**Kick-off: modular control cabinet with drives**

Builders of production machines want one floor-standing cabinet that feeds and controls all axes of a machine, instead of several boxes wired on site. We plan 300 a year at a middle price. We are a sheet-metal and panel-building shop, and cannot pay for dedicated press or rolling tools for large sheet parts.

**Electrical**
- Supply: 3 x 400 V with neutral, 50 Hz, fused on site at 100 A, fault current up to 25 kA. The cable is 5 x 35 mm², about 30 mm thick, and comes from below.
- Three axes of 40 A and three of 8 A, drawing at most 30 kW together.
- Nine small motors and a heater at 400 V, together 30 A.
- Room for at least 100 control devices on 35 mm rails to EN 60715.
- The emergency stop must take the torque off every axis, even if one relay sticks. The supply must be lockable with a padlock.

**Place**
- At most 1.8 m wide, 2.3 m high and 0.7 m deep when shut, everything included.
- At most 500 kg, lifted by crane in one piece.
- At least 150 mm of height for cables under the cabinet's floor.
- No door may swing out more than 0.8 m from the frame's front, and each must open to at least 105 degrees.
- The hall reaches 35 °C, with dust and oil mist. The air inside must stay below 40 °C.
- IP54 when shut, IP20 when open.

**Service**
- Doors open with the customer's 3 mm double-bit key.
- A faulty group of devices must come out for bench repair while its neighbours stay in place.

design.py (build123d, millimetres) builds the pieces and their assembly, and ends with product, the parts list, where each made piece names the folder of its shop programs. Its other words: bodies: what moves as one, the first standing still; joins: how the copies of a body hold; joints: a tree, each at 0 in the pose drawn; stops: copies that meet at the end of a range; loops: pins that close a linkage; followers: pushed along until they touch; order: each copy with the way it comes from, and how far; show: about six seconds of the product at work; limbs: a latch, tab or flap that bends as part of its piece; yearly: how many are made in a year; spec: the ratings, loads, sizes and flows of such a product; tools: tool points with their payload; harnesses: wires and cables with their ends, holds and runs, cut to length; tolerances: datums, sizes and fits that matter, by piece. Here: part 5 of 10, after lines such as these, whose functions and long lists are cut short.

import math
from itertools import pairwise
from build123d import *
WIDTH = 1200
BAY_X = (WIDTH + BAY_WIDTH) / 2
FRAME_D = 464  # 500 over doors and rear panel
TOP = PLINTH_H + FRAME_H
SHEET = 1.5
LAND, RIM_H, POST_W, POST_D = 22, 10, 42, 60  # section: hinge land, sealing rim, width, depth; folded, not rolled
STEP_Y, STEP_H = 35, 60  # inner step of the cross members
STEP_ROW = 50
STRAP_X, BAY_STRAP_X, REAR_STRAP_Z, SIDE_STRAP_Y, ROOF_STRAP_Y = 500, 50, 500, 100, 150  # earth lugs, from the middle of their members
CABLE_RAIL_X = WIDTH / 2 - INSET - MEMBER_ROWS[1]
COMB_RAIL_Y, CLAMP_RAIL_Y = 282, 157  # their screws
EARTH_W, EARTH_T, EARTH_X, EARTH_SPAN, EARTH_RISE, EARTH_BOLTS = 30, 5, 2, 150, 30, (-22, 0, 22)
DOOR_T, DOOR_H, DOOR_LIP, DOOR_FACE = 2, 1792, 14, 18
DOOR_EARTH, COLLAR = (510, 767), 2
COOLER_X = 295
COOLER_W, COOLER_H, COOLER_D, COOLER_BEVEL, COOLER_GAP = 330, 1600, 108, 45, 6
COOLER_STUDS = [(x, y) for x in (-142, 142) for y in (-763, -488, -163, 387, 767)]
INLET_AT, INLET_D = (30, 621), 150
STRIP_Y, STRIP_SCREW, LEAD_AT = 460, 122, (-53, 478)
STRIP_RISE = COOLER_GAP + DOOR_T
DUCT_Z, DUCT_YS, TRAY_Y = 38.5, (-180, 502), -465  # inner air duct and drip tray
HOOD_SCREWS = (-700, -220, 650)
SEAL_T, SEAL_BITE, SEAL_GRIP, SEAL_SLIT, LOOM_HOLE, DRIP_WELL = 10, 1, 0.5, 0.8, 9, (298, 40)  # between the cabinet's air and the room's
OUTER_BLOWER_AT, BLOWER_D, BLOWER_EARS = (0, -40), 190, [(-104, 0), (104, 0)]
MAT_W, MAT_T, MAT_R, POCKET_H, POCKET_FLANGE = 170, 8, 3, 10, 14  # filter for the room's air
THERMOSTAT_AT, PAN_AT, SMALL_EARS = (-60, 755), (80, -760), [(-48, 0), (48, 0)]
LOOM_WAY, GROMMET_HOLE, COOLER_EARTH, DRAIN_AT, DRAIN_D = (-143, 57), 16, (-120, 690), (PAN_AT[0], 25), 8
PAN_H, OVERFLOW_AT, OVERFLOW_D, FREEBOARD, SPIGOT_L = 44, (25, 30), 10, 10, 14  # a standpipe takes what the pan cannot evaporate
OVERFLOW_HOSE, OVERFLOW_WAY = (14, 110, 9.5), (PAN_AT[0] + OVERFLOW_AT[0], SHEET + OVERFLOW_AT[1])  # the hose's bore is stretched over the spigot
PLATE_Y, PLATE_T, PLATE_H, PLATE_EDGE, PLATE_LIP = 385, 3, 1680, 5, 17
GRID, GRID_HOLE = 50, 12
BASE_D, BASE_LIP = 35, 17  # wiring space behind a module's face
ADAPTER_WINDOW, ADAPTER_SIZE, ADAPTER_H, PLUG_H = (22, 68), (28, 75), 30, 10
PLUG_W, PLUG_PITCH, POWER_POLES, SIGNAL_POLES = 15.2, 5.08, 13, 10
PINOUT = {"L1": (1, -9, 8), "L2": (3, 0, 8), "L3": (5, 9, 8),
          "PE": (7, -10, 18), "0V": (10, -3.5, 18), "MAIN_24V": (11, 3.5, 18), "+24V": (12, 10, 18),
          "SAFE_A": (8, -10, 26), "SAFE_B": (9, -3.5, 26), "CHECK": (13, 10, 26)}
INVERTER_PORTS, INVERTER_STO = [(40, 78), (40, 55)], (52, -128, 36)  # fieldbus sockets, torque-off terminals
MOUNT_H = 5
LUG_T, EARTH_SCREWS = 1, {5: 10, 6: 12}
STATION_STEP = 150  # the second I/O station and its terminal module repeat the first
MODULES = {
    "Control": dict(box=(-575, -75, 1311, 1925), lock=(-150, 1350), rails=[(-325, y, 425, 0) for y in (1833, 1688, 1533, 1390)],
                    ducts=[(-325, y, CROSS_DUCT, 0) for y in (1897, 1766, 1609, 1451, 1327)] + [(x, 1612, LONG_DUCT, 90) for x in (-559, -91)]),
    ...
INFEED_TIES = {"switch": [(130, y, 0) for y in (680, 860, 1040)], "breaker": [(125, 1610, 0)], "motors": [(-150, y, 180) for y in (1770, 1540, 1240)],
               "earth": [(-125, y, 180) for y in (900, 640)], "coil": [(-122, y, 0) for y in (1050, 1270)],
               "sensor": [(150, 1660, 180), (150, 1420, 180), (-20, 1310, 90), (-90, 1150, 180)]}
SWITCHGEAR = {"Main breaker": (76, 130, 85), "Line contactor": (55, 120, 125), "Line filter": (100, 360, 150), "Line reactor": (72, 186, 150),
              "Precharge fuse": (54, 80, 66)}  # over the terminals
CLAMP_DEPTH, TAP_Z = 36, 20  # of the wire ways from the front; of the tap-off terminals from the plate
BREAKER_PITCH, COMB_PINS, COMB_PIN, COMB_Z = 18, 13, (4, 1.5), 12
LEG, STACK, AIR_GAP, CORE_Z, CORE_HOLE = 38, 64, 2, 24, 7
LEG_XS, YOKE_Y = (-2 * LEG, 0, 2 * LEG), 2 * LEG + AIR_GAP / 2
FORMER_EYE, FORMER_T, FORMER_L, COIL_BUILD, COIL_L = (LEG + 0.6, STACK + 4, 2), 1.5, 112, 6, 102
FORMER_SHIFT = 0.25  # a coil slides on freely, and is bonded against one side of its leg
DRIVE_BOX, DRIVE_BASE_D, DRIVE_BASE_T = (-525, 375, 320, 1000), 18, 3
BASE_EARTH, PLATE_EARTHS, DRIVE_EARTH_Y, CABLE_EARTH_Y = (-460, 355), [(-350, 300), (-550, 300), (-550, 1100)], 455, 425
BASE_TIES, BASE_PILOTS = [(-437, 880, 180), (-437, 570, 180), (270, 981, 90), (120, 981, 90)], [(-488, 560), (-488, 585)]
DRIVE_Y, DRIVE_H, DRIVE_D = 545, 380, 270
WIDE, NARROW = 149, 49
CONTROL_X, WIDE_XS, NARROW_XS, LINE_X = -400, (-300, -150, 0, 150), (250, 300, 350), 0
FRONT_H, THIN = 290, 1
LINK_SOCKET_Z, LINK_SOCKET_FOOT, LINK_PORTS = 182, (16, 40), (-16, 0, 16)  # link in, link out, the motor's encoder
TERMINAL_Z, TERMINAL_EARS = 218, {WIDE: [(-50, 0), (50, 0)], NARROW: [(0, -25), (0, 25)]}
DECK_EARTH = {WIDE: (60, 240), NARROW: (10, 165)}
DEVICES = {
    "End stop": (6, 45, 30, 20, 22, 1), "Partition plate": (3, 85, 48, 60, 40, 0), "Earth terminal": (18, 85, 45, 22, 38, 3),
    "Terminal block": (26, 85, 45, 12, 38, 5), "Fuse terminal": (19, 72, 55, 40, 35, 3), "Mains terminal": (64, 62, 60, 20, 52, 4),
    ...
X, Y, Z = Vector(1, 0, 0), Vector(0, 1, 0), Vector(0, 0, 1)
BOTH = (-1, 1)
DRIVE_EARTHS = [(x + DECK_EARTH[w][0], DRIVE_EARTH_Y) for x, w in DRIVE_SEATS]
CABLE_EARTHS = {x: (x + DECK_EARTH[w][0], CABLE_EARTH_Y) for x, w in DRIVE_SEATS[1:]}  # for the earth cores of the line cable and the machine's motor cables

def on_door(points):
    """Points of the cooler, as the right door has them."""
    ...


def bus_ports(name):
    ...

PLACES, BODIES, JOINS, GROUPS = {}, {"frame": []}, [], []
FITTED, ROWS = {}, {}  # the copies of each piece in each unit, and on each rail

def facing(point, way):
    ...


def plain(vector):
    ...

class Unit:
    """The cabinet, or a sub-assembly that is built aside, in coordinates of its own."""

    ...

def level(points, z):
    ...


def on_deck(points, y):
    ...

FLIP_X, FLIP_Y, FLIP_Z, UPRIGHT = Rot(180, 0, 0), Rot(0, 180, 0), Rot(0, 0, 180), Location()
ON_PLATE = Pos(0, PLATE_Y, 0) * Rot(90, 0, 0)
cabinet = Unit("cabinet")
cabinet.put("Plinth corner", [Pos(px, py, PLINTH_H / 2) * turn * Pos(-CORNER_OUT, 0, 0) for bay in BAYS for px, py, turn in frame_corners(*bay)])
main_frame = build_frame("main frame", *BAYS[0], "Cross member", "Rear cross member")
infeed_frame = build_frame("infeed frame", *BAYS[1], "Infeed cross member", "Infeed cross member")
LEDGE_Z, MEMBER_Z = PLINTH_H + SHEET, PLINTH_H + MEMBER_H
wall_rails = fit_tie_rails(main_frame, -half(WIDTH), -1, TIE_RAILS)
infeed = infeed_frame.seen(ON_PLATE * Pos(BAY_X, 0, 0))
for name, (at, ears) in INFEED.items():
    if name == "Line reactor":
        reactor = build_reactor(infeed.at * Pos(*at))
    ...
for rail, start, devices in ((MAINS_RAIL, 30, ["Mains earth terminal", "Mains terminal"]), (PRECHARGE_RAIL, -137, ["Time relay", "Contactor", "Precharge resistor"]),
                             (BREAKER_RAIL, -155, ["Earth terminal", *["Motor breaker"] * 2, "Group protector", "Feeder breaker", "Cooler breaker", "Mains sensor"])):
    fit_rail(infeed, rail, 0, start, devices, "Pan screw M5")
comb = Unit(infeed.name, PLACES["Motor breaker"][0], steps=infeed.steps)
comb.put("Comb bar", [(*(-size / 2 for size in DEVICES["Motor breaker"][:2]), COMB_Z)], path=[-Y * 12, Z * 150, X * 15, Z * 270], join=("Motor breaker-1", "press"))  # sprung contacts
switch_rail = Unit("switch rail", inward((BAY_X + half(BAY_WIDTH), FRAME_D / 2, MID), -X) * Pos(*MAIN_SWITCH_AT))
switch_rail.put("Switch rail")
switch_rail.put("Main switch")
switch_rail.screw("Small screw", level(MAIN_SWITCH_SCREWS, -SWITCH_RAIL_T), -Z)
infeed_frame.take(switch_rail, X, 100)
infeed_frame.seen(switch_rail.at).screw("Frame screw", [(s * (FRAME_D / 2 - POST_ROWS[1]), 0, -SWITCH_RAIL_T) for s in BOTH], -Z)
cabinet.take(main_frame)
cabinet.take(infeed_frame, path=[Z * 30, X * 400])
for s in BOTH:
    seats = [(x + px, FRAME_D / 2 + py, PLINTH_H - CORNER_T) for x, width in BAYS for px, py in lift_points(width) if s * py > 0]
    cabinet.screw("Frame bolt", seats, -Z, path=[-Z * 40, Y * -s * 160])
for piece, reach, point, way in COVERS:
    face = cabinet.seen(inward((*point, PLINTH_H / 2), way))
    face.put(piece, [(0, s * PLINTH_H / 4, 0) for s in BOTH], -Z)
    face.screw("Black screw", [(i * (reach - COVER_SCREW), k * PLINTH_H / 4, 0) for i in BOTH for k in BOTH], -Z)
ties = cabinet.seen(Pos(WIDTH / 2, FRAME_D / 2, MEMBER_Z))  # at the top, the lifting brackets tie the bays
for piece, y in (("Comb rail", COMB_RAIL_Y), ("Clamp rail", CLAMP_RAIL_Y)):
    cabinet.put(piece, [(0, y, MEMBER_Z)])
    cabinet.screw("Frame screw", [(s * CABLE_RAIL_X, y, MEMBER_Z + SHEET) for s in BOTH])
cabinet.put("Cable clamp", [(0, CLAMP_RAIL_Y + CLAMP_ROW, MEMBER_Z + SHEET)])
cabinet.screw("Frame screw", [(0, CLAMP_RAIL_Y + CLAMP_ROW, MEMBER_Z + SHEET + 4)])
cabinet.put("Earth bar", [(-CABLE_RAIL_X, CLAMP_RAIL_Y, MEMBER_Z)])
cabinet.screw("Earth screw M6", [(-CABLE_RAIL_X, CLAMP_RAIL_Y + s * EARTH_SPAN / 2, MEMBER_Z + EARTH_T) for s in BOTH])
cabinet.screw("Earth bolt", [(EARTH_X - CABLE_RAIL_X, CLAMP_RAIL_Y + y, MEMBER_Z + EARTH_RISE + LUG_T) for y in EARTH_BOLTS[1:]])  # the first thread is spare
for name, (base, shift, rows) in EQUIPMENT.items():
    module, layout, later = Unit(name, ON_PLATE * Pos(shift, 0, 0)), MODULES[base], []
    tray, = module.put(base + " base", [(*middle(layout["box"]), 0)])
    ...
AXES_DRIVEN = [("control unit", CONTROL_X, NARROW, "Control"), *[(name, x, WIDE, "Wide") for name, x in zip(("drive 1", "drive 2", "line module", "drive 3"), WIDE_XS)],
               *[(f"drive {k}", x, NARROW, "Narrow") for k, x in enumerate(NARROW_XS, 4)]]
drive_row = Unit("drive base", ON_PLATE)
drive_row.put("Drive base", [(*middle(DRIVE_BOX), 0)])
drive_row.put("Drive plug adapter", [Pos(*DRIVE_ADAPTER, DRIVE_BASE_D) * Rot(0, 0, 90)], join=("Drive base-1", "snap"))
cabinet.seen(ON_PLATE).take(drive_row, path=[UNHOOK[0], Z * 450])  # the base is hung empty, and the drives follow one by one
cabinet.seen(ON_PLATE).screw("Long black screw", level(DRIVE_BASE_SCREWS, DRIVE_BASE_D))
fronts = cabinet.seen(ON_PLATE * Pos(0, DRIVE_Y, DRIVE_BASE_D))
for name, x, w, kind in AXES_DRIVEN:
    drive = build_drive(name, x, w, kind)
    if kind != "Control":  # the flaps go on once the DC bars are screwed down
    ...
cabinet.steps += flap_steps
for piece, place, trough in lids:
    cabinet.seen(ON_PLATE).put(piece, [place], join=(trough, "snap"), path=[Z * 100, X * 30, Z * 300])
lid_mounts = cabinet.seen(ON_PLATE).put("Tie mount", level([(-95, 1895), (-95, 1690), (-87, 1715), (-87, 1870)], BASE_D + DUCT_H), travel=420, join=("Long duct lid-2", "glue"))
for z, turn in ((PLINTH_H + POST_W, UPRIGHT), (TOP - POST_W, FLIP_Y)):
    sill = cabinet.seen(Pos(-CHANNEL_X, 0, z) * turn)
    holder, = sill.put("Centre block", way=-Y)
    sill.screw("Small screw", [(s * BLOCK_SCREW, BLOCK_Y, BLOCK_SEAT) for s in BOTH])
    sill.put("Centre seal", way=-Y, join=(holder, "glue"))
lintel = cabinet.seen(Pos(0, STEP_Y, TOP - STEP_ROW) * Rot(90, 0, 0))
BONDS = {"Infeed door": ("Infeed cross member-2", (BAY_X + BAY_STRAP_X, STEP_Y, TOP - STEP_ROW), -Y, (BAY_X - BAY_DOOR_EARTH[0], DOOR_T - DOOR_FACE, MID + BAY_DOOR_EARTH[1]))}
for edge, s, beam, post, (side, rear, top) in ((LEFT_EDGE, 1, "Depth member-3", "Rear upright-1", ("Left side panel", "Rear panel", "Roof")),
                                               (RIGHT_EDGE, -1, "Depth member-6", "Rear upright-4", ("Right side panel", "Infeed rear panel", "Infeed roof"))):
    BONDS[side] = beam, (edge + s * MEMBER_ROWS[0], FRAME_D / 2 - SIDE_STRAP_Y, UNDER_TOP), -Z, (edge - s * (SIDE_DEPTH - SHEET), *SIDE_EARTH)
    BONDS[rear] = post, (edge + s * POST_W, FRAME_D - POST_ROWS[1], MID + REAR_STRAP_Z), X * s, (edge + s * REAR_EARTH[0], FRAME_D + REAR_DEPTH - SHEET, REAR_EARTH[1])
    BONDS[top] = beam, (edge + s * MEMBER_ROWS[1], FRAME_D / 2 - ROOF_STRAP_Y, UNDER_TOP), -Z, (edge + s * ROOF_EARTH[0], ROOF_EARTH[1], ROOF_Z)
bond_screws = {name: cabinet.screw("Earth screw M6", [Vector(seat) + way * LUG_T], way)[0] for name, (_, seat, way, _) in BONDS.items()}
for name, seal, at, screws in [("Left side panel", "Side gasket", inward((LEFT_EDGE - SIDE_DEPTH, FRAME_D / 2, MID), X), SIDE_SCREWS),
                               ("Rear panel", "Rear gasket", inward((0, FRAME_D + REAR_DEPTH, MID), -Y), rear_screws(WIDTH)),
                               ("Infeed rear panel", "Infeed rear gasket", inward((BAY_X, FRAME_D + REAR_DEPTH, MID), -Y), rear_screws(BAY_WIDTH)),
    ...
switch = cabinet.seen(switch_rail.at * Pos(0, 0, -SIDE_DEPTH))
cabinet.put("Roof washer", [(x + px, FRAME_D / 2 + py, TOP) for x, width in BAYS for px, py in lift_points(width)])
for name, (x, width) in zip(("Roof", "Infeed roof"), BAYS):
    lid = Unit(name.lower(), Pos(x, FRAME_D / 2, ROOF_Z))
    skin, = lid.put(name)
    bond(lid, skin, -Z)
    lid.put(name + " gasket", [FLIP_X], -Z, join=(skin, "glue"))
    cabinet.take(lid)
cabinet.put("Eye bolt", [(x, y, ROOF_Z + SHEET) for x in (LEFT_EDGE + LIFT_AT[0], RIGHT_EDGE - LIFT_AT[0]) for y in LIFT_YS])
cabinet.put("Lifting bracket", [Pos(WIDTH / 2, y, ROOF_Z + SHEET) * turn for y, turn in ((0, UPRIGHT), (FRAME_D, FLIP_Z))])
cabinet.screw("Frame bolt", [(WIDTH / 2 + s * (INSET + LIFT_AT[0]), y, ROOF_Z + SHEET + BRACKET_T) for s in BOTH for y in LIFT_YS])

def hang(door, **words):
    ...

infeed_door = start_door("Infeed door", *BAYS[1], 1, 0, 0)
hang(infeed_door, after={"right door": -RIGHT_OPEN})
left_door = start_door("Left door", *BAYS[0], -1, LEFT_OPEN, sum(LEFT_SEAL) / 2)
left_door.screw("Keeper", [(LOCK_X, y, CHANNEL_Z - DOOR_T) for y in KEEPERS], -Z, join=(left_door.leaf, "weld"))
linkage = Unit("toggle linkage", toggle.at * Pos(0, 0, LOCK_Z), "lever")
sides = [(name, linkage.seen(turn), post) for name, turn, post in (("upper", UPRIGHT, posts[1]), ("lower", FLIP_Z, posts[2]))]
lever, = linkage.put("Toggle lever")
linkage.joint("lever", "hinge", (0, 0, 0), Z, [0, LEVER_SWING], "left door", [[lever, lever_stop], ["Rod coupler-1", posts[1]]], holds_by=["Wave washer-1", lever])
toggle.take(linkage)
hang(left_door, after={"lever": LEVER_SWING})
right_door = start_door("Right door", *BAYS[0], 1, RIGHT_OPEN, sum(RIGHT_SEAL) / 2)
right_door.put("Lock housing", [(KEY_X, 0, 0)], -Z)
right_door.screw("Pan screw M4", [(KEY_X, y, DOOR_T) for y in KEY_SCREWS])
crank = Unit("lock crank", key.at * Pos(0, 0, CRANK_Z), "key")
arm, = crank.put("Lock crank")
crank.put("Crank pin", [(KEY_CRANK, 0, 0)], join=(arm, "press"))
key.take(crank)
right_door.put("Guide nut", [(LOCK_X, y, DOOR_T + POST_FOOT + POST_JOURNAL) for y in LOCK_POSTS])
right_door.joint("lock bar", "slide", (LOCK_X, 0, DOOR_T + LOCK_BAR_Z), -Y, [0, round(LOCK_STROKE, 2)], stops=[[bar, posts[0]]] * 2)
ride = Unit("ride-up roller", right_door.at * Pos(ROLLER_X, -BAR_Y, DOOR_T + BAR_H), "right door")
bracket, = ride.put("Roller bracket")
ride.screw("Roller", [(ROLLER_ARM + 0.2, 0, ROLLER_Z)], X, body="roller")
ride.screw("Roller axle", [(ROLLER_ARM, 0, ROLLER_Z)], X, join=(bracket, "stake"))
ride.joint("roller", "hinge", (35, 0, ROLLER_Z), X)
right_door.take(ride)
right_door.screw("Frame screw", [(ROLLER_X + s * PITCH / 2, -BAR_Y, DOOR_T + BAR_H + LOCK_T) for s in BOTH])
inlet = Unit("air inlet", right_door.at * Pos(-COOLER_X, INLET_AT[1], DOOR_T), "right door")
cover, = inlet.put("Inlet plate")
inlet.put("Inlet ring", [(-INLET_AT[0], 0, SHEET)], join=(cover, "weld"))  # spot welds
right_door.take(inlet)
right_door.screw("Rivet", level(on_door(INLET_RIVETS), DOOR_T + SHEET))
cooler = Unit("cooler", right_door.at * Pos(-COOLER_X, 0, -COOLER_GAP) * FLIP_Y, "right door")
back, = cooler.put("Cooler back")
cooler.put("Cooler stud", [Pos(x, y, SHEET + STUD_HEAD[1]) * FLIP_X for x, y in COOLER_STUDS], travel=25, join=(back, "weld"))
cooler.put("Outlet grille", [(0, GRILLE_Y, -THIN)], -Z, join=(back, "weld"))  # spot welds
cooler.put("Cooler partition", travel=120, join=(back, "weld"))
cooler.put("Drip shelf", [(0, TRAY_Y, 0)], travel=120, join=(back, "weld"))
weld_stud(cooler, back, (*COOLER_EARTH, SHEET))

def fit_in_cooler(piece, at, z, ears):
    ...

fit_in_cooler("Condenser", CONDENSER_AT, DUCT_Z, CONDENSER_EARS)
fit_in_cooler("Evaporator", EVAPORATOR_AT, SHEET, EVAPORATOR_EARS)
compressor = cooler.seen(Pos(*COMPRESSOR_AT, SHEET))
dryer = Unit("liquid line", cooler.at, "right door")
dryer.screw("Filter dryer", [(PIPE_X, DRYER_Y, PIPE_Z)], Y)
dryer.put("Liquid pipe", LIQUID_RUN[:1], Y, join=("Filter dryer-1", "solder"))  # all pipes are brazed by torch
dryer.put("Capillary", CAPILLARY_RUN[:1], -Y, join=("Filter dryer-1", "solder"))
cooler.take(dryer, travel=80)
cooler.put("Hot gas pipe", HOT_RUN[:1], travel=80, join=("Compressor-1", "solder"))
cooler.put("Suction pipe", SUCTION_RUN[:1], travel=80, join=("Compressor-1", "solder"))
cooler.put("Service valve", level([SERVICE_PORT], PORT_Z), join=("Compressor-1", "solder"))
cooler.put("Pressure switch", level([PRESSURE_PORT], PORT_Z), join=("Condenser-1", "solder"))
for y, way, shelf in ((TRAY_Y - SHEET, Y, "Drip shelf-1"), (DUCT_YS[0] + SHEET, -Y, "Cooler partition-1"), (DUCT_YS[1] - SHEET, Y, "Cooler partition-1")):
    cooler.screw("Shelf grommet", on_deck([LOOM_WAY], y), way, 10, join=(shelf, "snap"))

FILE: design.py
for piece, y, shelf in (("Drip seal", TRAY_Y + SEAL_T, "Drip shelf-1"), ("Lower seal", DUCT_YS[0] + SHEET + SEAL_T, "Cooler partition-1"),
                        ("Upper seal", DUCT_YS[1] - SHEET, "Cooler partition-1"), ("Top seal", COOLER_H / 2 - SHEET, back)):
    cooler.put(piece, [Pos(0, y, 0) * Plane.XZ.location], travel=120, join=(shelf, "glue"))
cooler.put("Inlet guard", [(*INLET_AT, SHEET)], travel=120)
fit_in_cooler("Inner blower", INLET_AT, SHEET + THIN, BLOWER_EARS)
fit_in_cooler("Outer blower", OUTER_BLOWER_AT, DUCT_Z, BLOWER_EARS)
fit_in_cooler("Thermostat", THERMOSTAT_AT, SHEET, SMALL_EARS)
fit_in_cooler("Condensate pan", PAN_AT, SHEET, SMALL_EARS)
cooler.put("Overflow hose", [facing(*on_deck([OVERFLOW_WAY], PAN_AT[1] - PAN_H / 2), -Y)], -Y, 30, ("Condensate pan-1", "press"))
strip = cooler.seen(Pos(0, STRIP_Y, -STRIP_RISE) * FLIP_Y)
cooler.screw("Shelf grommet", level([LEAD_AT], SHEET), -Z, 10, join=(back, "snap"))
socket, = strip.put("Cooler terminal")
strip.screw("Small screw", [(s * STRIP_SCREW, 0, 4 - STRIP_RISE) for s in BOTH])
loom_mounts = [cooler.put("Tie mount", [(LOOM_WAY[0], y, z)], travel=120, join=(sheet, "glue"))[0]
               for y, z, sheet in ((110, DUCT_Z, "Cooler partition-1"), (-100, DUCT_Z, "Cooler partition-1"), (-690, SHEET, back))]
cooler.put("Drain hose", [facing(*on_deck([DRAIN_AT], TRAY_Y), -Y)], path=[-Y * 2, Z * 120], join=("Drip shelf-1", "glue"))
hood = Unit("hood", cooler.at, "right door")
skin, = hood.put("Cooler hood")
pocket, = hood.put("Filter pocket", [(*OUTER_BLOWER_AT, COOLER_D)], join=(skin, "weld"))  # spot welds
hood.put("Filter mat", [(*OUTER_BLOWER_AT, COOLER_D)], Y, MAT_W + 10, (pocket, "rests"))
cooler.take(hood, travel=120)
for s in BOTH:
    cooler.screw("Small screw", [(s * COOLER_W / 2, y, 15) for y in HOOD_SCREWS], X * s)
cooler.put("Cooler gasket", [FLIP_X], -Z, join=(back, "glue"))
right_door.take(cooler, -Z)
right_door.put("Flange nut", level(on_door(COOLER_STUDS), DOOR_T))
strip = right_door.seen(Pos(-COOLER_X, STRIP_Y, DOOR_T))  # the cooler comes wired and tested, and parts from the door at these two plugs
strip.put("Cooler mains plug", way=-Y, travel=12, join=(socket, "press"))  # both plugs sit in sprung contacts
strip.put("Cooler alarm plug", way=Y, travel=11, join=(socket, "press"))
hang(right_door)


# ================================================================ wiring
HARNESSES, BEFORE_WALLS = [], "Door switch-2"
PHASES, THREE = ("L1", "L2", "L3"), (1, 2, 3)
DRESSED, TIED, TWISTED = {"dressed": True}, {"dressed": True, "cover": "ties"}, {"cover": "twisted"}
on_plate = cabinet.seen(ON_PLATE).point


def own(copy):
    """The coordinates of a copy."""
    piece, _, number = copy.rpartition("-")
    return Unit(piece, PLACES[piece][int(number) - 1])


def end(copy, by, at, out, across=X, frame=None, **words):
    frame = frame or own(copy)
    return {"on": copy, "by": by, "at": frame.point(*at), "out": frame.way(out), "row": frame.way(across), **words}


def lug(copy, size, at, out, axis, **words):
    return {"on": copy, "by": "ring " + size, "at": plain(at), "out": plain(out), "row": plain(axis), **words}


def terminals(copy, side, poles=(), front=False):
    """Ferrules in some poles of a rail device, or in its last, on its upper (1) or lower (-1) side."""
    device, plugged, _ = own(copy).name.partition(" plugs")
    w, h, _, nose, shoulder, count = DEVICES[device]
    y, z, out = (side * (h + nose) / 4, shoulder + 18 * bool(plugged), Z) if front else (side * h / 2, shoulder + (7.5 if plugged else -10.5), Y * side)
    xs = {str(k): (k - 0.5) * w / count - w / 2 for k in poles or [count]}
    return end(copy, "ferrule", (sum(xs.values()) / len(xs), y, z), out, pins={k: own(copy).point(x, y, z) for k, x in xs.items()})


def mains_poles(name, side, z=None):
    w, h, d = SWITCHGEAR[name]
    copy, frame = (FITTED[reactor.name, "Reactor terminal"][side > 0], reactor) if name == "Line reactor" else (name + "-1", None)
    return end(copy, "ferrule", (0, side * h / 2, z or d - CLAMP_DEPTH), Y * side, frame=frame, pitch=round(w / 3, 1))


def pinout(wires):
    return [next(PINOUT[key] for key in (net, *net.split("_")) if key in PINOUT) for net, *_ in wires]


def clamps(copy, places, out, across=X):
    centre = sum((Vector(place) for place in places.values()), Vector()) / len(places)
    return end(copy, "ferrule", centre, out, across, pins={str(pin): own(copy).point(*place) for pin, place in places.items()})


def adapters_of(unit):
    return FITTED[unit, "Plug adapter"] + FITTED.get((unit, "Feed terminal"), [])


def adapter_poles(unit, which, side, wires):
    """Ferrules in one end of a power adapter: each wire takes the clamp of its net."""
    return clamps(adapters_of(unit)[which], {pin: (x, side * ADAPTER_SIZE[1] / 2, z) for pin, x, z in pinout(wires)}, Y * side)


def header(unit, reference, **words):
    return {"board": FITTED[unit, "Control board" if unit == "control unit" else "Drive board"][0], "ref": reference, **words}


def bus_port(unit, piece, port):
    copy, = FITTED[unit, piece]
    if piece == "Link socket":
        return end(copy, "RJ45", (0, LINK_PORTS[port], 15), Z, keyed="marked in and out")
    if piece == "Inverter":
        return end(copy, "RJ45", *on_deck([INVERTER_PORTS[port]], -137), -Y, keyed="marked in and out")
    return end(copy, "RJ45", (*bus_ports(piece)[port], DEVICES[piece][2]), Z, keyed="marked in and out")


def adapter(unit, which, signals=False):
    piece, mate, poles, rating = ("Signal adapter", "Signal plug", SIGNAL_POLES, {}) if signals else ("Plug adapter", "Module plug", POWER_POLES, {"amps": 20, "mm2": 4})
    socket = FITTED[unit, piece][which]
    place = own(socket).at
    plug, = cabinet.put(mate, [place], join=(socket, "press"), path=[-Y * 150, X * -math.copysign(30, place.position.X), -Y * 250])  # sprung contacts
    return end(socket, f"pluggable {PLUG_PITCH} {poles}", (0, 0, ADAPTER_H + PLUG_H), Z, Y, drawn=plug, keyed="coding pins", **rating)


def tie(copy, at, along):
    return {"tie": copy, "at": plain(at), "along": plain(along)}


def rail_tie(rail, y, d, way=Z):
    x, _, z = own(rail).point(d / 2 + 0.8, 0, 0)
    return tie(rail, (x, y, z), way)


def slot_ties(copy, places, z, shift=0, key="t"):
    """Ties through the pairs of slots in a plate or a base; the bundle's middle lies z before the plate."""
    spots = [cabinet.seen(ON_PLATE * Pos(x + shift, y, z) * Rot(0, 0, turn)) for x, y, turn in places]
    return {f"{key}{k}": tie(copy, spot.point(0, 0, 0), spot.way(Y)) for k, spot in enumerate(spots, 1)}


def bay_ties(cable, d, key="t"):
    return slot_ties("Infeed plate-1", INFEED_TIES[cable], d / 2, BAY_X, key)


def mount(copy, d, way=Y):
    return {"tie": copy, "at": own(copy).point(0, 0, MOUNT_H + d / 2), "along": own(copy).way(way)}


def fork(at, along):
    return {"at": plain(at), "along": plain(along)}


def run(*via, **words):
    return {"via": [list(stop) if isinstance(stop, tuple) else stop for stop in via], **words}


def harness(name, ends, *runs, **words):
    """A stretch without a length is cut to the way through its points: less its ferrule if it is dressed, with a twentieth of slack if not."""
    places = {**ends, **words.get("holds", {})}
    for via, dressed in ((run["via"], run.get("dressed")) for run in runs):
        stops = [k for k, stop in enumerate(via) if isinstance(stop, str)]
        for last, first in pairwise(reversed(stops)):
            if isinstance(via[first + 1], (str, list)):
                way = sum(math.dist(*leg) for leg in pairwise([places[via[first]]["at"], *via[first + 1:last], places[via[last]]["at"]]))
                via.insert(first + 1, round(way - 5 if dressed else 1.05 * way))
    HARNESSES.append({"name": name, "ends": ends, "runs": list(runs), **words})


def between(ends, a, b, wires):
    """Wires, each a net, a size and its amps, that take the poles of two ends in turn."""
    return [[net, f"{a}.{p}", f"{b}.{q}", *rest] for (net, *rest), p, q in zip(wires, *(ends[key].get("pins", range(1, 11)) for key in (a, b)))]


def lead(name, a, b, via, wires, lay=None, **words):
    ends = {"a": a, "b": b}
    harness(name, ends, run("a", *via, "b", **(lay or {})), wires=between(ends, "a", "b", wires), **words)


def cord(name, a, b, via, kind, cores, **words):
    cores = [[net, p[2:], q[2:], *rest] for net, p, q, *rest in between({"a": a, "b": b}, "a", "b", cores)]
    harness(name, {"a": a, "b": b}, run("a", *via, "b"), cables=[{"kind": kind, "from": "a", "to": "b", "cores": cores}], **words)


def loops(name, stops, wires, lay=None):
    """Wires looped from device to device, in twin ferrules."""
    ends = {f"x{k}": stop for k, stop in enumerate(stops, 1)}
    harness(name, ends, *[run(a, 5 * round(math.dist(ends[a]["at"], ends[b]["at"]) / 4.5) + 30, b, **(lay or {})) for a, b in pairwise(ends)],
            wires=[wire for hop in pairwise(ends) for wire in between(ends, *hop, wires)])


def phases(stage, size, amps):
    return [(f"{stage}_{net}", size + " black", amps) for net in PHASES]


def earth_wire(name, a, b, via, size="6 mm2 green-yellow", dressed=True, **words):
    lead(name, a, b, via, [("PE", size)], {"dressed": dressed}, **words)


def bus_cable(name, a, b, via, colour="violet", d=6.5, **words):
    harness(name, {"a": a, "b": b}, run("a", *via, "b"), cables=[{"kind": colour + " Cat6 cable", "d": d, "from": "a", "to": "b"}], **words)


# ---- earth straps and wires
STRAP, MAIN_STRAP, STRAP_Z = "10 mm2 flex orange", "16 mm2 flex orange", TOP - STEP_ROW
BASE_Y, LINTEL = PLATE_Y - DRIVE_BASE_D, "Cross member-2"
for door in (left_door, right_door):
    s = door.side
    cabinet.screw("Earth screw M6", [(s * STRAP_X, STEP_Y - LUG_T, STRAP_Z)], -Y)
    earth_wire(door.name.capitalize() + " strap", lug(LINTEL, "M6", (s * STRAP_X, STEP_Y, STRAP_Z), -Z, -Y), end(door.earth, "ring M6", (0, 0, COLLAR), -Y, Z),
               [350, (s * STRAP_X, 25, 1840), (s * 540, -40, 1772)], STRAP, dressed=False)
for name, head, tail, via in [("Left side panel", Y, -Y, [170, (-572, 190, 1915), (-590, 145, 1870)]), ("Right side panel", Y, -Y, [170, (922, 190, 1915), (940, 145, 1870)]),
                              ("Rear panel", -Z, -Z, [250, (-545, 425, 1500), (-505, 450, 1440)]), ("Infeed rear panel", -Z, -Z, [250, (895, 425, 1500), (855, 450, 1440)]),
                              ("Roof", X, X, [200, (-470, 88, 1955), (-400, 112, 1975)]), ("Infeed roof", -X, -X, [200, (820, 88, 1960), (750, 112, 1978)]),
                              ("Infeed door", -Z, -Z, [300, (820, 25, 1840), (835, 15, 1755), (862, 0, 1790)])]:
    (member, seat, way, _), (stud,) = BONDS[name], FITTED[name.lower(), "Earth stud"]
    earth_wire(name + " strap", lug(member, "M6", seat, head, way), lug(stud, "M6", own(stud).point(0, 0, COLLAR), tail, own(stud).way(Z)), via,
               "4 mm2 flex green-yellow", dressed=False, after=bond_screws[name])
bay_lugs = [(CABLE_RAIL_X, FRAME_D / 2, MEMBER_Z), (WIDTH - CABLE_RAIL_X, FRAME_D / 2 - ROOF_STRAP_Y, MEMBER_Z)]
cabinet.screw("Earth screw M6", [Vector(seat) + Z * LUG_T for seat in bay_lugs])
earth_wire("Bay strap", lug("Depth member-4", "M6", bay_lugs[0], X, Z), lug("Depth member-5", "M6", bay_lugs[1], Y, Z), [228, (610, 238, 285), (650, 210, 280)], MAIN_STRAP)
earth_screws = cabinet.seen(ON_PLATE).screw("Earth screw M6", level([*DRIVE_EARTHS, BASE_EARTH, CABLE_EARTHS[LINE_X]], DRIVE_BASE_D + LUG_T))
cabinet.seen(ON_PLATE).screw("Earth screw M5", level(PLATE_EARTHS, LUG_T))
plate_lugs = on_deck(PLATE_EARTHS, PLATE_Y)
earth_wire("Drive base strap", lug("Drive base-1", "M6", *on_deck([BASE_EARTH], BASE_Y), -Z, -Y), lug("Grid plate-1", "M5", plate_lugs[0], -X, -Y),
           [150, (-455, 355, 300), (-425, 360, 283)], MAIN_STRAP)
earth_wire("Plate strap", lug("Grid plate-1", "M5", plate_lugs[1], Z, -Y), end("Earth bar-1", "ring M8", (EARTH_X, EARTH_BOLTS[2], EARTH_RISE), Y, Z),
           [220, (-550, 355, 340), (-548, 265, 310)], MAIN_STRAP)
for (name, _, w, _), (x, z), earth_screw in zip(AXES_DRIVEN, DRIVE_EARTHS, earth_screws):
    (stud,), (section, length) = FITTED[name, "Earth stud"], (16, 255) if w == WIDE else (6, 185)
    y = BASE_Y - DECK_EARTH[w][1]
    earth_wire(name.capitalize() + " earth", lug(stud, "M6", (x, y, DRIVE_Y - COLLAR), Y, -Z), lug("Drive base-1", "M6", (x, BASE_Y, z), Z, -Y, after=earth_screw),
               [length, (x, y + 70, 495), (x, 335, 495)], f"{section} mm2 green-yellow", after=stud)
earth_wire("Module earth", terminals(FITTED["supply module", "Earth terminal"][0], 1, [2]), terminals(FITTED["starter module", "Earth terminal"][0], -1, [2]),
           [580, (315, 310, 1910), (400, 310, 1940), (470, 310, 1915), (585, 335, 1870), "t1", 250, "t2", 495, (592, 335, 1220), (555, 310, 1165), (470, 330, 1165), (370, 312, 1160)],
           "4 mm2 green-yellow", holds={key: tie("Grid plate-1", (585, PLATE_Y - 2.5, z), -Z) for key, z in (("t1", 1650), ("t2", 1400))})
earth_wire("Interface earth", terminals(FITTED["interface module", "Earth terminal"][0], 1, [2]), lug("Grid plate-1", "M5", plate_lugs[2], Z, -Y),
           [265, (-380, 312, 1160), (-440, 300, 1150), (-500, 330, 1125), (-550, 345, 1145)], "4 mm2 green-yellow")

# ---- infeed: supply cable, terminals, main switch, breaker, contactor, filter and reactor
mains, mains_earth, feeder, cooler_breaker, top_earth, timer, precharge = [FITTED["infeed frame", piece][0] for piece in (
    "Mains terminal", "Mains earth terminal", "Feeder breaker", "Cooler breaker", "Earth terminal", "Time relay", "Contactor")]
in_bay, NEUTRAL = infeed.point, "16 mm2 blue"
SUPPLY = [("PE", "green-yellow", 0), *[("MAINS_" + net, colour, 90) for net, colour in zip(PHASES, ("brown", "black", "grey"))], ("MAINS_N", "blue", 4)]
gland = own("Gland-1")
harness("Supply cable", {"site": {"by": "open", "at": gland.point(0, 0, -120), "out": plain(Z)}, "a": {"by": "strip", **fork(gland.point(0, 0, 60), Z)},
                         "mains": terminals(mains, -1, (1, 2, 3, 4)), "earth": terminals(mains_earth, -1, [2])},
        run("site", 138, "gland", 42, "a"), run("a", (835, 265, 325), (868, 326, 390), "mains", cover="ties"), run("a", 260, (805, 240, 335), (810, 310, 385), "earth"),
        holds={"gland": {"by": "Gland-1", **fork(gland.point(0, 0, 18), Z)}},
        wires=[[net, f"a.{k}", f"mains.{k - 1}" if k > 1 else "earth.2", "35 mm2 " + colour, amps] for k, (net, colour, amps) in enumerate(SUPPLY, 1)],
        cables=[{"kind": "5x35 black cable", "from": "site", "to": "a", "cores": [[net, str(k), str(k), *rest] for k, (net, *rest) in enumerate(SUPPLY, 1)]}], after=BEFORE_WALLS)
earth_wire("Main earth", terminals(mains_earth, -1, [1]), end("Earth bar-1", "ring M8", (EARTH_X, EARTH_BOLTS[1], EARTH_RISE), X, Z),
           [(765, 335, 345), (690, 305, 275), (560, 272, 264), "t1", 400, "t2", 400, "t3", (-420, 280, 295), (-455, 245, 310), (-485, 170, 292)], "16 mm2 green-yellow",
           holds={f"t{k}": tie("Comb rail-1", (x, COMB_RAIL_Y - 13.5, MEMBER_Z + 6.5), -X) for k, x in enumerate((475, 75, -325), 1)}, after=BEFORE_WALLS)
switch_in, switch_out = [end("Main switch-1", "ferrule", (0, s * 42, 48), Y * s, pitch=20) for s in BOTH]
lead("Switch feed", terminals(mains, 1, (1, 2, 3, 4)), switch_in, [in_bay(105, 580, 45), "t1", 180, "t2", 180, "t3", in_bay(128, 1160, 83)],
     phases("MAINS", "35 mm2", 90) + [("MAINS_N", NEUTRAL, 4)], {"cover": "ties"}, holds=bay_ties("switch", 23), after=BEFORE_WALLS)
ends_of = {"switch": switch_out, "breaker": mains_poles("Main breaker", 1), "neutral": terminals(cooler_breaker, -1)}
harness("Breaker feed", ends_of, run("switch", in_bay(124, 1490, 83), "t1", 30, "y", cover="ties"),
        run("y", in_bay(115, 1715, 35), in_bay(70, 1770, 75), in_bay(15, 1755, 65), "breaker"), run("y", in_bay(124, 1740, 22), "neutral"),
        holds={**bay_ties("breaker", 23), "y": fork(in_bay(125, 1640, 12), Z)},
        wires=between(ends_of, "switch", "breaker", phases("SWITCHED", "35 mm2", 90)) + [["SWITCHED_N", "switch.4", "neutral.2", NEUTRAL, 4]], after=BEFORE_WALLS)
lead("Comb tap", mains_poles("Main breaker", 1, TAP_Z), terminals("Group protector-1", -1, THREE), [104], phases("SWITCHED", "25 mm2", 38), after=BEFORE_WALLS)
for (upper, lower), stage, length in zip(pairwise(SWITCHGEAR), ("FUSED", "ENABLED", "FILTERED"), (98, 96, 99)):
    lead(lower + " feed", mains_poles(upper, -1), mains_poles(lower, 1), [length], phases(stage, "16 mm2", 52), after=BEFORE_WALLS)


def coil_tails():
    """Each winding's start goes to the upper terminal, its finish to the lower."""
    w, h, d = SWITCHGEAR["Line reactor"]
    face, way = CORE_Z + (STACK + FORMER_EYE[1]) / 2 + FORMER_T + COIL_BUILD, d - CLAMP_DEPTH
    for side, terminal, name, stage in zip(BOTH, FITTED[reactor.name, "Reactor terminal"], ("finish", "start"), ("", "FILTERED_")):
        for k, (net, x) in enumerate(zip(PHASES, LEG_XS)):
            pole = (k - 1) * w / 3
            lead(f"Reactor {net} {name}", end(f"Reactor coil-{k + 1}", "lead", (x + FORMER_SHIFT, side * 6, face), (Z + Y * side).normalized(), frame=reactor),
                 end(terminal, "screw", (pole, side * (2 * YOKE_Y - h / 2), way), Y * -side, frame=reactor), [92 if x else 58],
                 [(stage + net, "16 mm2 silicone white", 52)], {"cover": "white sleeve"}, after=terminal)


coil_tails()

# ---- precharge: a small contactor behind 10 A fuses charges the DC link through the resistors. The time relay has its coil on the lower poles 1 and 2, and its
# contact on poles 3: it closes the line contactor after one second, and only on a station output that says the line module has measured a full link
SLEEVED, COIL_WIRE = {"cover": "white sleeve"}, "0.75 mm2 blue"  # 24 V wires that pass among the phases are sleeved
lead("Precharge tap", mains_poles("Line contactor", 1, 2 * TAP_Z), mains_poles("Precharge fuse", -1), [in_bay(10, 1518, 32), in_bay(-75, 1542, 30)], phases("FUSED", "16 mm2 flex", 1))
lead("Precharge fuse lead", mains_poles("Precharge fuse", 1), terminals(precharge, 1, THREE),
     [in_bay(-88, 1715, 40), in_bay(-88, 1700, 82), in_bay(-90, 1560, 80), in_bay(-96, 1490, 58)], phases("PRECHARGE", "2.5 mm2", 1), TIED)
lead("Precharge feed", terminals(precharge, -1, THREE), terminals("Precharge resistor-1", -1, THREE), [100, in_bay(-78, 1345, 52)], phases("CHARGING", "2.5 mm2", 1))
lead("Precharge return", terminals("Precharge resistor-1", -1, (4, 5, 6)), mains_poles("Line contactor", -1, 2 * TAP_Z), [125, in_bay(-5, 1310, 42)], phases("ENABLED", "16 mm2 flex", 1))

lead("Precharge coil", terminals(timer, -1, [1], front=True), terminals(precharge, 1, front=True), [in_bay(-128, 1388, 92), in_bay(-85, 1432, 102)], [("LINE_ON", COIL_WIRE, 0.2)], SLEEVED)
ends_of = {"timer": terminals(timer, -1, (2, 3), front=True), "precharge": terminals(precharge, -1, front=True),
           "coil": end("Line contactor-1", "ferrule", (-SWITCHGEAR["Line contactor"][0] / 2, -45, 100), -X, Y, pitch=8)}
harness("Line contactor coil", ends_of, run("timer", in_bay(-112, 1378, 92), "y", **SLEEVED), run("precharge", in_bay(-68, 1388, 92), "y"), run("y", "coil", **SLEEVED),
        holds={"y": fork(in_bay(-45, 1372, 100), X)},
        wires=[["0V", "timer.2", "precharge.4", COIL_WIRE, 0.4], ["0V", "precharge.4", "coil.2", COIL_WIRE, 0.2], ["LINE_CLOSE", "timer.3", "coil.1", COIL_WIRE, 0.2]])

# ---- line cable, from the reactor along the comb rail to the line module
line_terminal, = FITTED["line module", "Power terminal"]
LINE_RUN, LINE_PE = (COMB_RAIL_Y - 19, MEMBER_Z + 55), "16 mm2 green-yellow"
harness("Line cable",
        {"drive": end(line_terminal, "ferrule", (0, 0, 68), Z, pitch=24), "reactor": mains_poles("Line reactor", -1),
         "base": lug("Drive base-1", "M6", *on_deck([CABLE_EARTHS[LINE_X]], BASE_Y), -X, -Y), "earth": terminals(mains_earth, 1, [2]),
         "a": {"by": "strip", **fork((LINE_X, BASE_Y - TERMINAL_Z, 410), -Z)}, "b": {"by": "strip", **fork((BAY_X, LINE_RUN[0], 500), Z)}},
        run("drive", 62, "a", cover="shrink"), run("b", 104, "reactor", cover="shrink"),
        run("a", (-5, 185, 450), (-25, 290, 440), (-10, 352, 425), "base", **DRESSED), run("b", (795, 285, 555), (820, 322, 562), "earth", **DRESSED),
        run("a", 320, (20, 175, 335), (90, 245, 310), "t1", 300, "t2", 390, (700, LINE_RUN[0], 305), (BAY_X - 5, LINE_RUN[0], 390), "b"),
        holds={"t1": tie("Comb rail-1", (225, *LINE_RUN), X), "t2": tie("Comb rail-1", (525, *LINE_RUN), X)},
        wires=[[net, f"{near}.{k}", f"{far}.{k}", "16 mm2 black", 52] for near, far in (("drive", "a"), ("reactor", "b")) for k, net in enumerate(PHASES, 1)]
        + [["PE", "base.1", "a.4", LINE_PE], ["PE", "earth.2", "b.4", LINE_PE]],
        cables=[{"kind": "4x16 grey cable", "from": "a", "to": "b", "cores": [[net, str(k), str(k), "black", 52] for k, net in enumerate(PHASES, 1)] + [["PE", "4", "4", "green-yellow", 0]]}],
        after=BEFORE_WALLS)

# ---- fieldbus, and the links from drive to drive
REAR_LINTEL = "Rear cross member-1"
LINTEL_RUN, REAR_RUN = [(y, TOP - STEP_H + 5) for y in (POST_D + 4, FRAME_D - POST_D - 4)]
bus_cable("Fieldbus to stations", bus_port("control unit", "Link socket", 0), bus_port("right station", "Station head", 1),
          [330, (-440, 175, 992), (-520, 230, 985), (-585, 325, 1020), "w1", 250, "w2", 325, "w3", 235, "w4", 285, (-570, 368, 1937), (-480, 380, 1955), "r1", 200, "r2",
           240, (-115, 360, 1970), (-97, 295, 1955), "d1", 205, "d2", 375, (-40, 240, 1628), (130, 200, 1612)],
          holds={**{f"w{k}": rail_tie(wall_rails[k + 1], 345, 6.5) for k in (1, 2, 3)},
                 "w4": mount(wall_mount, 7),
                 "r1": tie(REAR_LINTEL, (-387.5, *REAR_RUN), X), "r2": tie(REAR_LINTEL, (-187.5, *REAR_RUN), X), "d1": mount(lid_mounts[0], 7), "d2": mount(lid_mounts[1], 7)},
          after=BEFORE_WALLS)
bus_cable("Fieldbus between stations", bus_port("right station", "Station head", 0), bus_port("left station", "Station head", 0), [200, (115, 200, 1566)], "grey")
bus_cable("Fieldbus to inverter", bus_port("left station", "Station head", 1), bus_port("inverter module", "Inverter", 0),
          [260, (0, 205, 1615), (-70, 245, 1650), "d1", 155, "d2", 265, (-85, 295, 1955), (-60, 360, 1970), "r1", 200, "r2", 570, (285, 350, 1972), (302, 220, 1930), (308, 195, 1760),
           "i1", 390, (316, 205, 1370), (316, 238, 1325)],
          holds={"d1": mount(lid_mounts[2], 7), "d2": mount(lid_mounts[3], 7), "r1": tie(REAR_LINTEL, (12.5, *REAR_RUN), X), "r2": tie(REAR_LINTEL, (212.5, *REAR_RUN), X),
                 "i1": mount(inverter_mount, 7)})
bus_cable("Fieldbus to coupler", bus_port("inverter module", "Inverter", 1), bus_port("supply module", "Bus coupler", 0),
          [580, (320, 255, 1310), (326, 205, 1370), (328, 200, 1640), (370, 195, 1730)])
for (first, x0, *_), (second, x1, *_) in zip(AXES_DRIVEN, AXES_DRIVEN[1:]):
    bus_cable("Link to " + second, bus_port(first, "Link socket", 1), bus_port(second, "Link socket", 0), [x1 - x0 + 50, ((x0 + x1) / 2, BASE_Y - 190, 1010 if x1 - x0 > GRID else 998)], "grey", 5)

# ---- the line module feeds braking energy back in step with the mains, which the sensor reports to its encoder socket
bus_cable("Mains sensor cable", end("Mains sensor-1", "RJ45", (0, -DEVICES["Mains sensor"][1] / 2, COMB_Z), -Y), bus_port("line module", "Link socket", 2),
          ["t1", 240, "t2", in_bay(125, 1335, 6), "t3", in_bay(-80, 1275, 6), "t4", in_bay(-115, 1020, 20), (590, 368, 985), "g1", (400, 360, 975), "b1", 150, "b2", (30, 320, 1000), (0, 235, 1010)], "grey", 5,
          holds={**bay_ties("sensor", 5.5), "g1": tie("Grid plate-1", (525, PLATE_Y - 3, 962.5), -X), **slot_ties("Drive base-1", BASE_TIES[2:], DRIVE_BASE_D + 3, key="b")}, after=BEFORE_WALLS)

# ---- from each I/O station down to its terminal module
for side, x in (("left", 0), ("right", STATION_STEP)):
    top, _, *lower = FITTED[side + " station", "Input module"][:-5:-1]
    card_w, _, card_d, _, _, sockets = DEVICES["Input module"]
    cards = {"a": terminals(top, 1, (1, 2), front=True), **{key: end(card, "ferrule", (0, 0, card_d), Z, pitch=card_w / sockets) for key, card in zip("bc", lower)}}
    pins = [f"{key}.{pole}" for key, card in cards.items() for pole in card.get("pins", range(1, sockets + 1))]
    harness(side.capitalize() + " station loom", {**cards, "plug": adapter(side + " terminal module", 0, signals=True)},
            run("a", (x - 32, 250, 1862), (x + 45, 250, 1822), "y", **TIED), run("b", (x + 14, 238, 1805), (x + 55, 245, 1780), "y", **TIED),
            run("c", (x + 14, 238, 1777), (x + 52, 246, 1766), "y", **TIED), run("y", 300, (x + 68, 255, 1570), (x + 35, 265, 1510), "plug", **TIED),
            holds={"y": fork((x + 66, 252, 1740), -Z)},
            wires=[[f"{side.upper()}_IN{k}", pin, f"plug.{k}", "0.75 mm2 blue", 0.01] for k, pin in enumerate(pins, 1)])

for name, switch, poles, via, xs in (("Right", "Door switch-2", (3, 4), [135, (425, 85, 1932), "l1", 200, "l2", 290, (100, 120, 1925)], (362.5, 162.5)),
                                     ("Left", "Door switch-1", (1, 2), [135, (-425, 85, 1932), "l1", 375, "l2", 310, (88, 120, 1918)], (-362.5, 12.5))):
    cord(name + " door switch lead", end(switch, "lead", (0, -22, 0), -Z), terminals(FITTED["right station", "Input module"][-2], 1, poles, front=True), via, "2x0.75 grey cable",
         [("+24V", "brown", 0.01), (name.upper() + "_SHUT", "blue", 0.01)], holds={f"l{k}": tie(LINTEL, (x, *LINTEL_RUN), X * math.copysign(1, -xs[0])) for k, x in enumerate(xs, 1)})

# ---- 24 V: the supply feeds the control module's electronic fuses directly, and all else through a fuse terminal; its 0 V is earthed
FEEDER, EARTH, BUS_EARTH = phases("FEEDER", "1.5 mm2", 1), [("PE", "1.5 mm2 green-yellow", 0)], [("PE", "2.5 mm2 green-yellow", 0)]
PLUS, ZERO = ("+24V", "1.5 mm2 blue", 3.7), ("0V", "1.5 mm2 blue", 3.7)
SAFE = SAFE_A, SAFE_B = [("SAFE_" + channel, COIL_WIRE, 0.3) for channel in "AB"]
CHECK = {k: (f"CHECK_{k}", COIL_WIRE, 0.01) for k in range(1, 6)}
MAIN_PLUS, MAIN_ZERO = ("MAIN_24V", "2.5 mm2 blue", 11.2), ("0V", "4 mm2 blue", 15)
(coupler_fuse, bus_fuse), (supply_block,), (supply_earth,) = [FITTED["supply module", piece] for piece in ("Fuse terminal", "Terminal block", "Earth terminal")]
lead("Supply plus", terminals("Power supply-1", 1, [5]), adapter_poles("supply module", 1, 1, [MAIN_PLUS]), [on_plate(375, 1875, 120), on_plate(530, 1872, 62)], [MAIN_PLUS], DRESSED)
lead("Supply zero", terminals("Power supply-1", -1), adapter_poles("supply module", 1, -1, [MAIN_ZERO]), [on_plate(385, 1724, 120), on_plate(522, 1738, 62)], [MAIN_ZERO], DRESSED)
loops("Supply bond", [terminals("Power supply-1", -1, [5]), terminals(supply_earth, -1, [2])], [("0V>PE", "2.5 mm2 green-yellow", 0)])
loops("Fuse feed", [terminals("Power supply-1", 1), terminals(coupler_fuse, 1), terminals(bus_fuse, 1)], [(*MAIN_PLUS[:2], 3.8)])
loops("Bus fuse", [terminals(bus_fuse, -1), adapter_poles("supply module", 1, -1, [PLUS])], [PLUS])
loops("Coupler plus", [terminals(supply_block, -1, [3]), terminals(coupler_fuse, -1), terminals("Bus coupler-1", -1)], [("COUPLER_24V", PLUS[1], 0.1)])
loops("Coupler zero", [adapter_poles("supply module", 1, 1, [ZERO]), terminals(supply_block, 1), terminals("Bus coupler-1", 1)], [(*ZERO[:2], 0.1)])

# ---- on the modules without ducts, 24 V is looped from an adapter through the upper poles of contacts and terminals, and 0 V through the lower poles of coils and terminals.
# Every coil lies between an upper pole, its plus, and the lower pole of that number. A relay card has its coil on poles 1, and its contact on poles 5.
COIL_POLES = {"Contactor": 4, "Load relay": 4, "Motor starter": 4, "Relay card": 1, "Safety relay plugs": 4}
LOOP_POLES = {1: {"Terminal block": 5, "Field terminal": 7, "Fuse terminal": 3, "Auxiliary switch": 3, "Relay card": 5, "Safety relay plugs": 2},
              -1: {"Terminal block": 1, "Field terminal": 1, **COIL_POLES}}
open_rows = [(name, devices) for (name, _), devices in ROWS.items() if name.endswith("module") and name not in ("control module", "supply module")]
protectors, contactors, load_relays, trip_relays = [FITTED["inverter module", piece] for piece in ("Motor protector", "Contactor", "Load relay", "Relay card")]
(line_guard,), (common_guard, left_guard), (right_guard,), (interlock_guard,) = [FITTED[name + " module", "Safety relay plugs"] for name in ("starter", "left terminal", "right terminal", "interface")]
(line_card,), interlock_relays = [FITTED[name + " module", "Relay card"] for name in ("starter", "interface")]
heater_contactor, heater_fuse, heater_relay = [FITTED["left terminal module", piece][0] for piece in ("Contactor", "Fuse terminal", "Load relay")]
(upper_interface,), (lower_interface,) = [FITTED[name, "Interface module"] for name in ("right terminal module", "interface module")]
FED_OTHERWISE = (line_card, left_guard, right_guard, interlock_guard, *interlock_relays, heater_fuse)


def loop_pole(copy, side):
    return terminals(copy, side, [LOOP_POLES[side][own(copy).name]])


for number, (name, devices) in enumerate(open_rows, 1):
    for side, wire, skipped in ((1, PLUS, FED_OTHERWISE), (-1, ZERO, ())):
        stops = [loop_pole(copy, side) for copy in devices if own(copy).name in LOOP_POLES[side] and copy not in skipped]
        if name != "inverter module" and (name, wire) != ("left terminal module", ZERO):
            stops.insert(0, adapter_poles(name, 0, side, [wire]))
        if len(stops) > 1:
            loops(f"Row {number} {wire[0]}", stops, [(*wire[:2], 2)])
for name, module, which, end_side, copy, side, wire, via in [
        ("Trip relay", "inverter module", 0, -1, trip_relays[-1], 1, PLUS, [(568, 1651, 65)]),
        ("Trip relay", "inverter module", 0, -1, trip_relays[-1], -1, ZERO, [(572, 1655, 60), (570, 1587, 75), (562, 1527, 76), (530, 1522, 74)]),
        ("Load relay", "inverter module", 1, -1, load_relays[-1], -1, ZERO, [(575, 1382, 62), (568, 1397, 88)]),
        ("Heater contactor", "left terminal module", 0, 1, heater_contactor, -1, ZERO, [(-50, 1210, 66), (-30, 1223, 80), (30, 1223, 80), (48, 1245, 88)])]:
    lead(f"{name} {wire[0]}", adapter_poles(module, which, end_side, [wire]), loop_pole(copy, side), [on_plate(*point) for point in via], [(*wire[:2], 2)], DRESSED)
loops("Trip signal", [terminals(copy, 1, [1]) for copy in ("Auxiliary switch-1", *trip_relays)], [("TRIPPED", "0.5 mm2 blue", 0.05)])
lead("Trip input", terminals(trip_relays[0], -1, front=True), terminals(FITTED["right station", "Input module"][0], -1, [1]),
     [*[on_plate(*point) for point in ((515, 1562, 112), (470, 1640, 118), (450, 1690, 100), (420, 1692, 42))], "m1", on_plate(270, 1692, 45), on_plate(238, 1705, 90)],
     [("TRIP_INPUT", COIL_WIRE, 0.01)], DRESSED, holds=slot_ties("Inverter base-1", MODULES["Inverter"]["ties"][1:], BASE_D + 1.5, key="m"))
loops("Trip lamp", [terminals(trip_relays[1], -1, front=True), terminals(*FITTED["inverter module", "Fuse terminal"], -1, [1], front=True)], [("TRIP_LAMP", COIL_WIRE, 0.1)])
for side, x in (("left", 0), ("right", STATION_STEP)):
    lead(side.capitalize() + " station supply", terminals(FITTED[side + " terminal module", "Field terminal"][-1], 1, (7, 1)), terminals(*FITTED[side + " station", "Station head"], 1, (1, 2)),
         [on_plate(x - 64, 1475, 74), on_plate(x - 72, 1545, 88)], [(net, PLUS[1], 0.6) for net, *_ in (PLUS, ZERO)], DRESSED)

# ---- two safety channels hold the modules' safety relays and both torque-off inputs of the inverter. A relay has its NO contact on the upper poles 2 and 1,
# and its NC contact on the lower. Each station's outputs are fed through a relay of channel A and one of channel B in series.
for name, module, relay, channel_wire in (("Line", "starter", line_guard, SAFE_A), ("Common", "left terminal", common_guard, SAFE_A), ("Left", "left terminal", left_guard, SAFE_B),
                                          ("Right", "right terminal", right_guard, SAFE_B), ("Interlock", "interface", interlock_guard, SAFE_A)):
    loops(name + " guard coil", [adapter_poles(module + " module", 0, 1, [channel_wire]), terminals(relay, 1)], [channel_wire])
loops("Left guard contacts", [terminals(common_guard, 1, [1]), terminals(left_guard, 1, [2])], [("GUARDED_24V", PLUS[1], 3)])
lead("Right guard contacts", terminals(left_guard, 1, [2], front=True), terminals(right_guard, 1, [2], front=True),
     [on_plate(*point) for point in ((-40, 1398, 172), (-22, 1420, 150), (88, 1420, 150), (106, 1398, 172))], [("GUARDED_24V", PLUS[1], 1.5)], DRESSED)
for side, x, relay in (("left", 0, left_guard), ("right", STATION_STEP, right_guard)):
    lead(side.capitalize() + " load supply", terminals(relay, 1, [1]), terminals(*FITTED[side + " station", "Station head"], 1, [3]),
         [on_plate(x - 70, 1440, 125), on_plate(x - 74, 1555, 105)], [(side.upper() + "_LOAD_24V", PLUS[1], 1.5)], DRESSED)
loops("Line card supply", [terminals(line_guard, 1, [1]), terminals(line_card, 1)], [("LINE_24V", COIL_WIRE, 0.4)], {"cover": "grey sleeve"})
lead("Inverter torque off", adapter_poles("inverter module", 1, 1, [*SAFE, ZERO]), end("Inverter-1", "ferrule", INVERTER_STO, X, Y, pitch=5), [142],
     [(net, COIL_WIRE, 0.05) for net, *_ in (*SAFE, ZERO)], TWISTED)

# ---- one loop through the NC contacts of all five goes back to the safety controller: a relay that has not dropped bars the restart
loops("Line guard check", [adapter_poles("starter module", 0, -1, [PLUS, CHECK[1]]), terminals(line_guard, -1, (1, 2))], [(PLUS[0], *CHECK[1][1:]), CHECK[1]])
loops("Check to interface", [adapter_poles("right terminal module", 0, -1, [CHECK[1]]), terminals(upper_interface, -1, [8])], [CHECK[1]])
loops("Interlock guard check", [terminals(lower_interface, -1, (8, 11)), terminals(interlock_guard, -1, (2, 1))], [CHECK[1], CHECK[2]])
loops("Right guard check", [terminals(upper_interface, -1, [11]), terminals(right_guard, -1, [1])], [CHECK[2]])
lead("Left guard check", terminals(right_guard, -1, [2], front=True), terminals(left_guard, -1, [2], front=True),
     [on_plate(186, 1394, 166), on_plate(48, 1395, 166)], [CHECK[3]], DRESSED)
loops("Common guard check", [terminals(left_guard, -1, [1], front=True), terminals(common_guard, -1, [2], front=True)], [CHECK[4]])
lead("Check return", terminals(common_guard, -1, [1]), adapter_poles("left terminal module", 0, -1, [CHECK[5]]),
     [on_plate(*point) for point in ((72, 1352, 135), (68, 1255, 128), (62, 1220, 80))], [CHECK[5]], DRESSED)


# ---- the stations' outputs switch the coils, and their inputs reach the field terminals
def output_loom(name, cards, side, loads, holds, *ways):
    """A load is a device and its upper pole; a way names ends and holds, with points of the plate between them."""
    ends = {f"q{k + 1}": terminals(card, side, range(1, min(4, len(loads) - 4 * k) + 1)) for k, card in enumerate(cards)}
    pins = [f"{key}.{pole}" for key, card in ends.items() for pole in card["pins"]]
    ends.update({f"k{k}": terminals(copy, 1, [pole]) for k, (copy, pole) in enumerate(loads, 1)})
    harness(name.capitalize() + " output loom", ends, *[run(*[on_plate(*stop) if isinstance(stop, tuple) else stop for stop in way], **DRESSED) for way in ways], holds=holds,
            wires=[[f"{name.upper()}_OUT{k}", pin, f"k{k}.{load[1]}", "0.5 mm2 blue", 0.2] for k, (pin, load) in enumerate(zip(pins, loads), 1)])


def coils(devices):
    return [(copy, COIL_POLES[own(copy).name]) for copy in devices]


def coil_x(copy):
    return terminals(copy, 1)["at"][0]


row_coils, near = FITTED["contactor module", "Contactor"][::-1], [FITTED["left terminal module", piece][0] for piece in ("Load relay", "Relay card", "Contactor")]
output_loom("left", FITTED["left station", "Output module"], 1, coils(near + row_coils),
            {**{f"y{k}": fork(on_plate(-70, y, 50), -Z) for k, y in enumerate((1585, 1390, 1345, 1325))},
             **{f"y{k}": fork(on_plate(coil_x(copy) + 25, 1305, 55), -X) for k, copy in enumerate(row_coils[:-1], 4)},
             **slot_ties("Terminal base-1", MODULES["Terminal"]["ties"], BASE_D + 3.7), **slot_ties("Contactor base-1", MODULES["Contactor"]["ties"], BASE_D + 3, key="c")},
            ("q1", (-72, 1620, 72), "y0"), ("q2", (-72, 1650, 65), "y0"), ("y0", "t1", "y1", "y2", "y3", (-80, 1306, 44), (-140, 1307, 44), "c1", 50, "y4", "y5", "y6", "y7"),
            ("y1", (-70, 1358, 82), "k1"), ("y2", (-72, 1308, 72), "k2"), ("y3", (-66, 1276, 82), "k3"),
            *[(f"y{min(k, 7)}", (coil_x(copy), 1303, 84), f"k{k}") for k, copy in enumerate(row_coils, 4)])
row_coils, near = (contactors + load_relays)[::-1], [FITTED["starter module", piece][0] for piece in ("Contactor", "Relay card")]
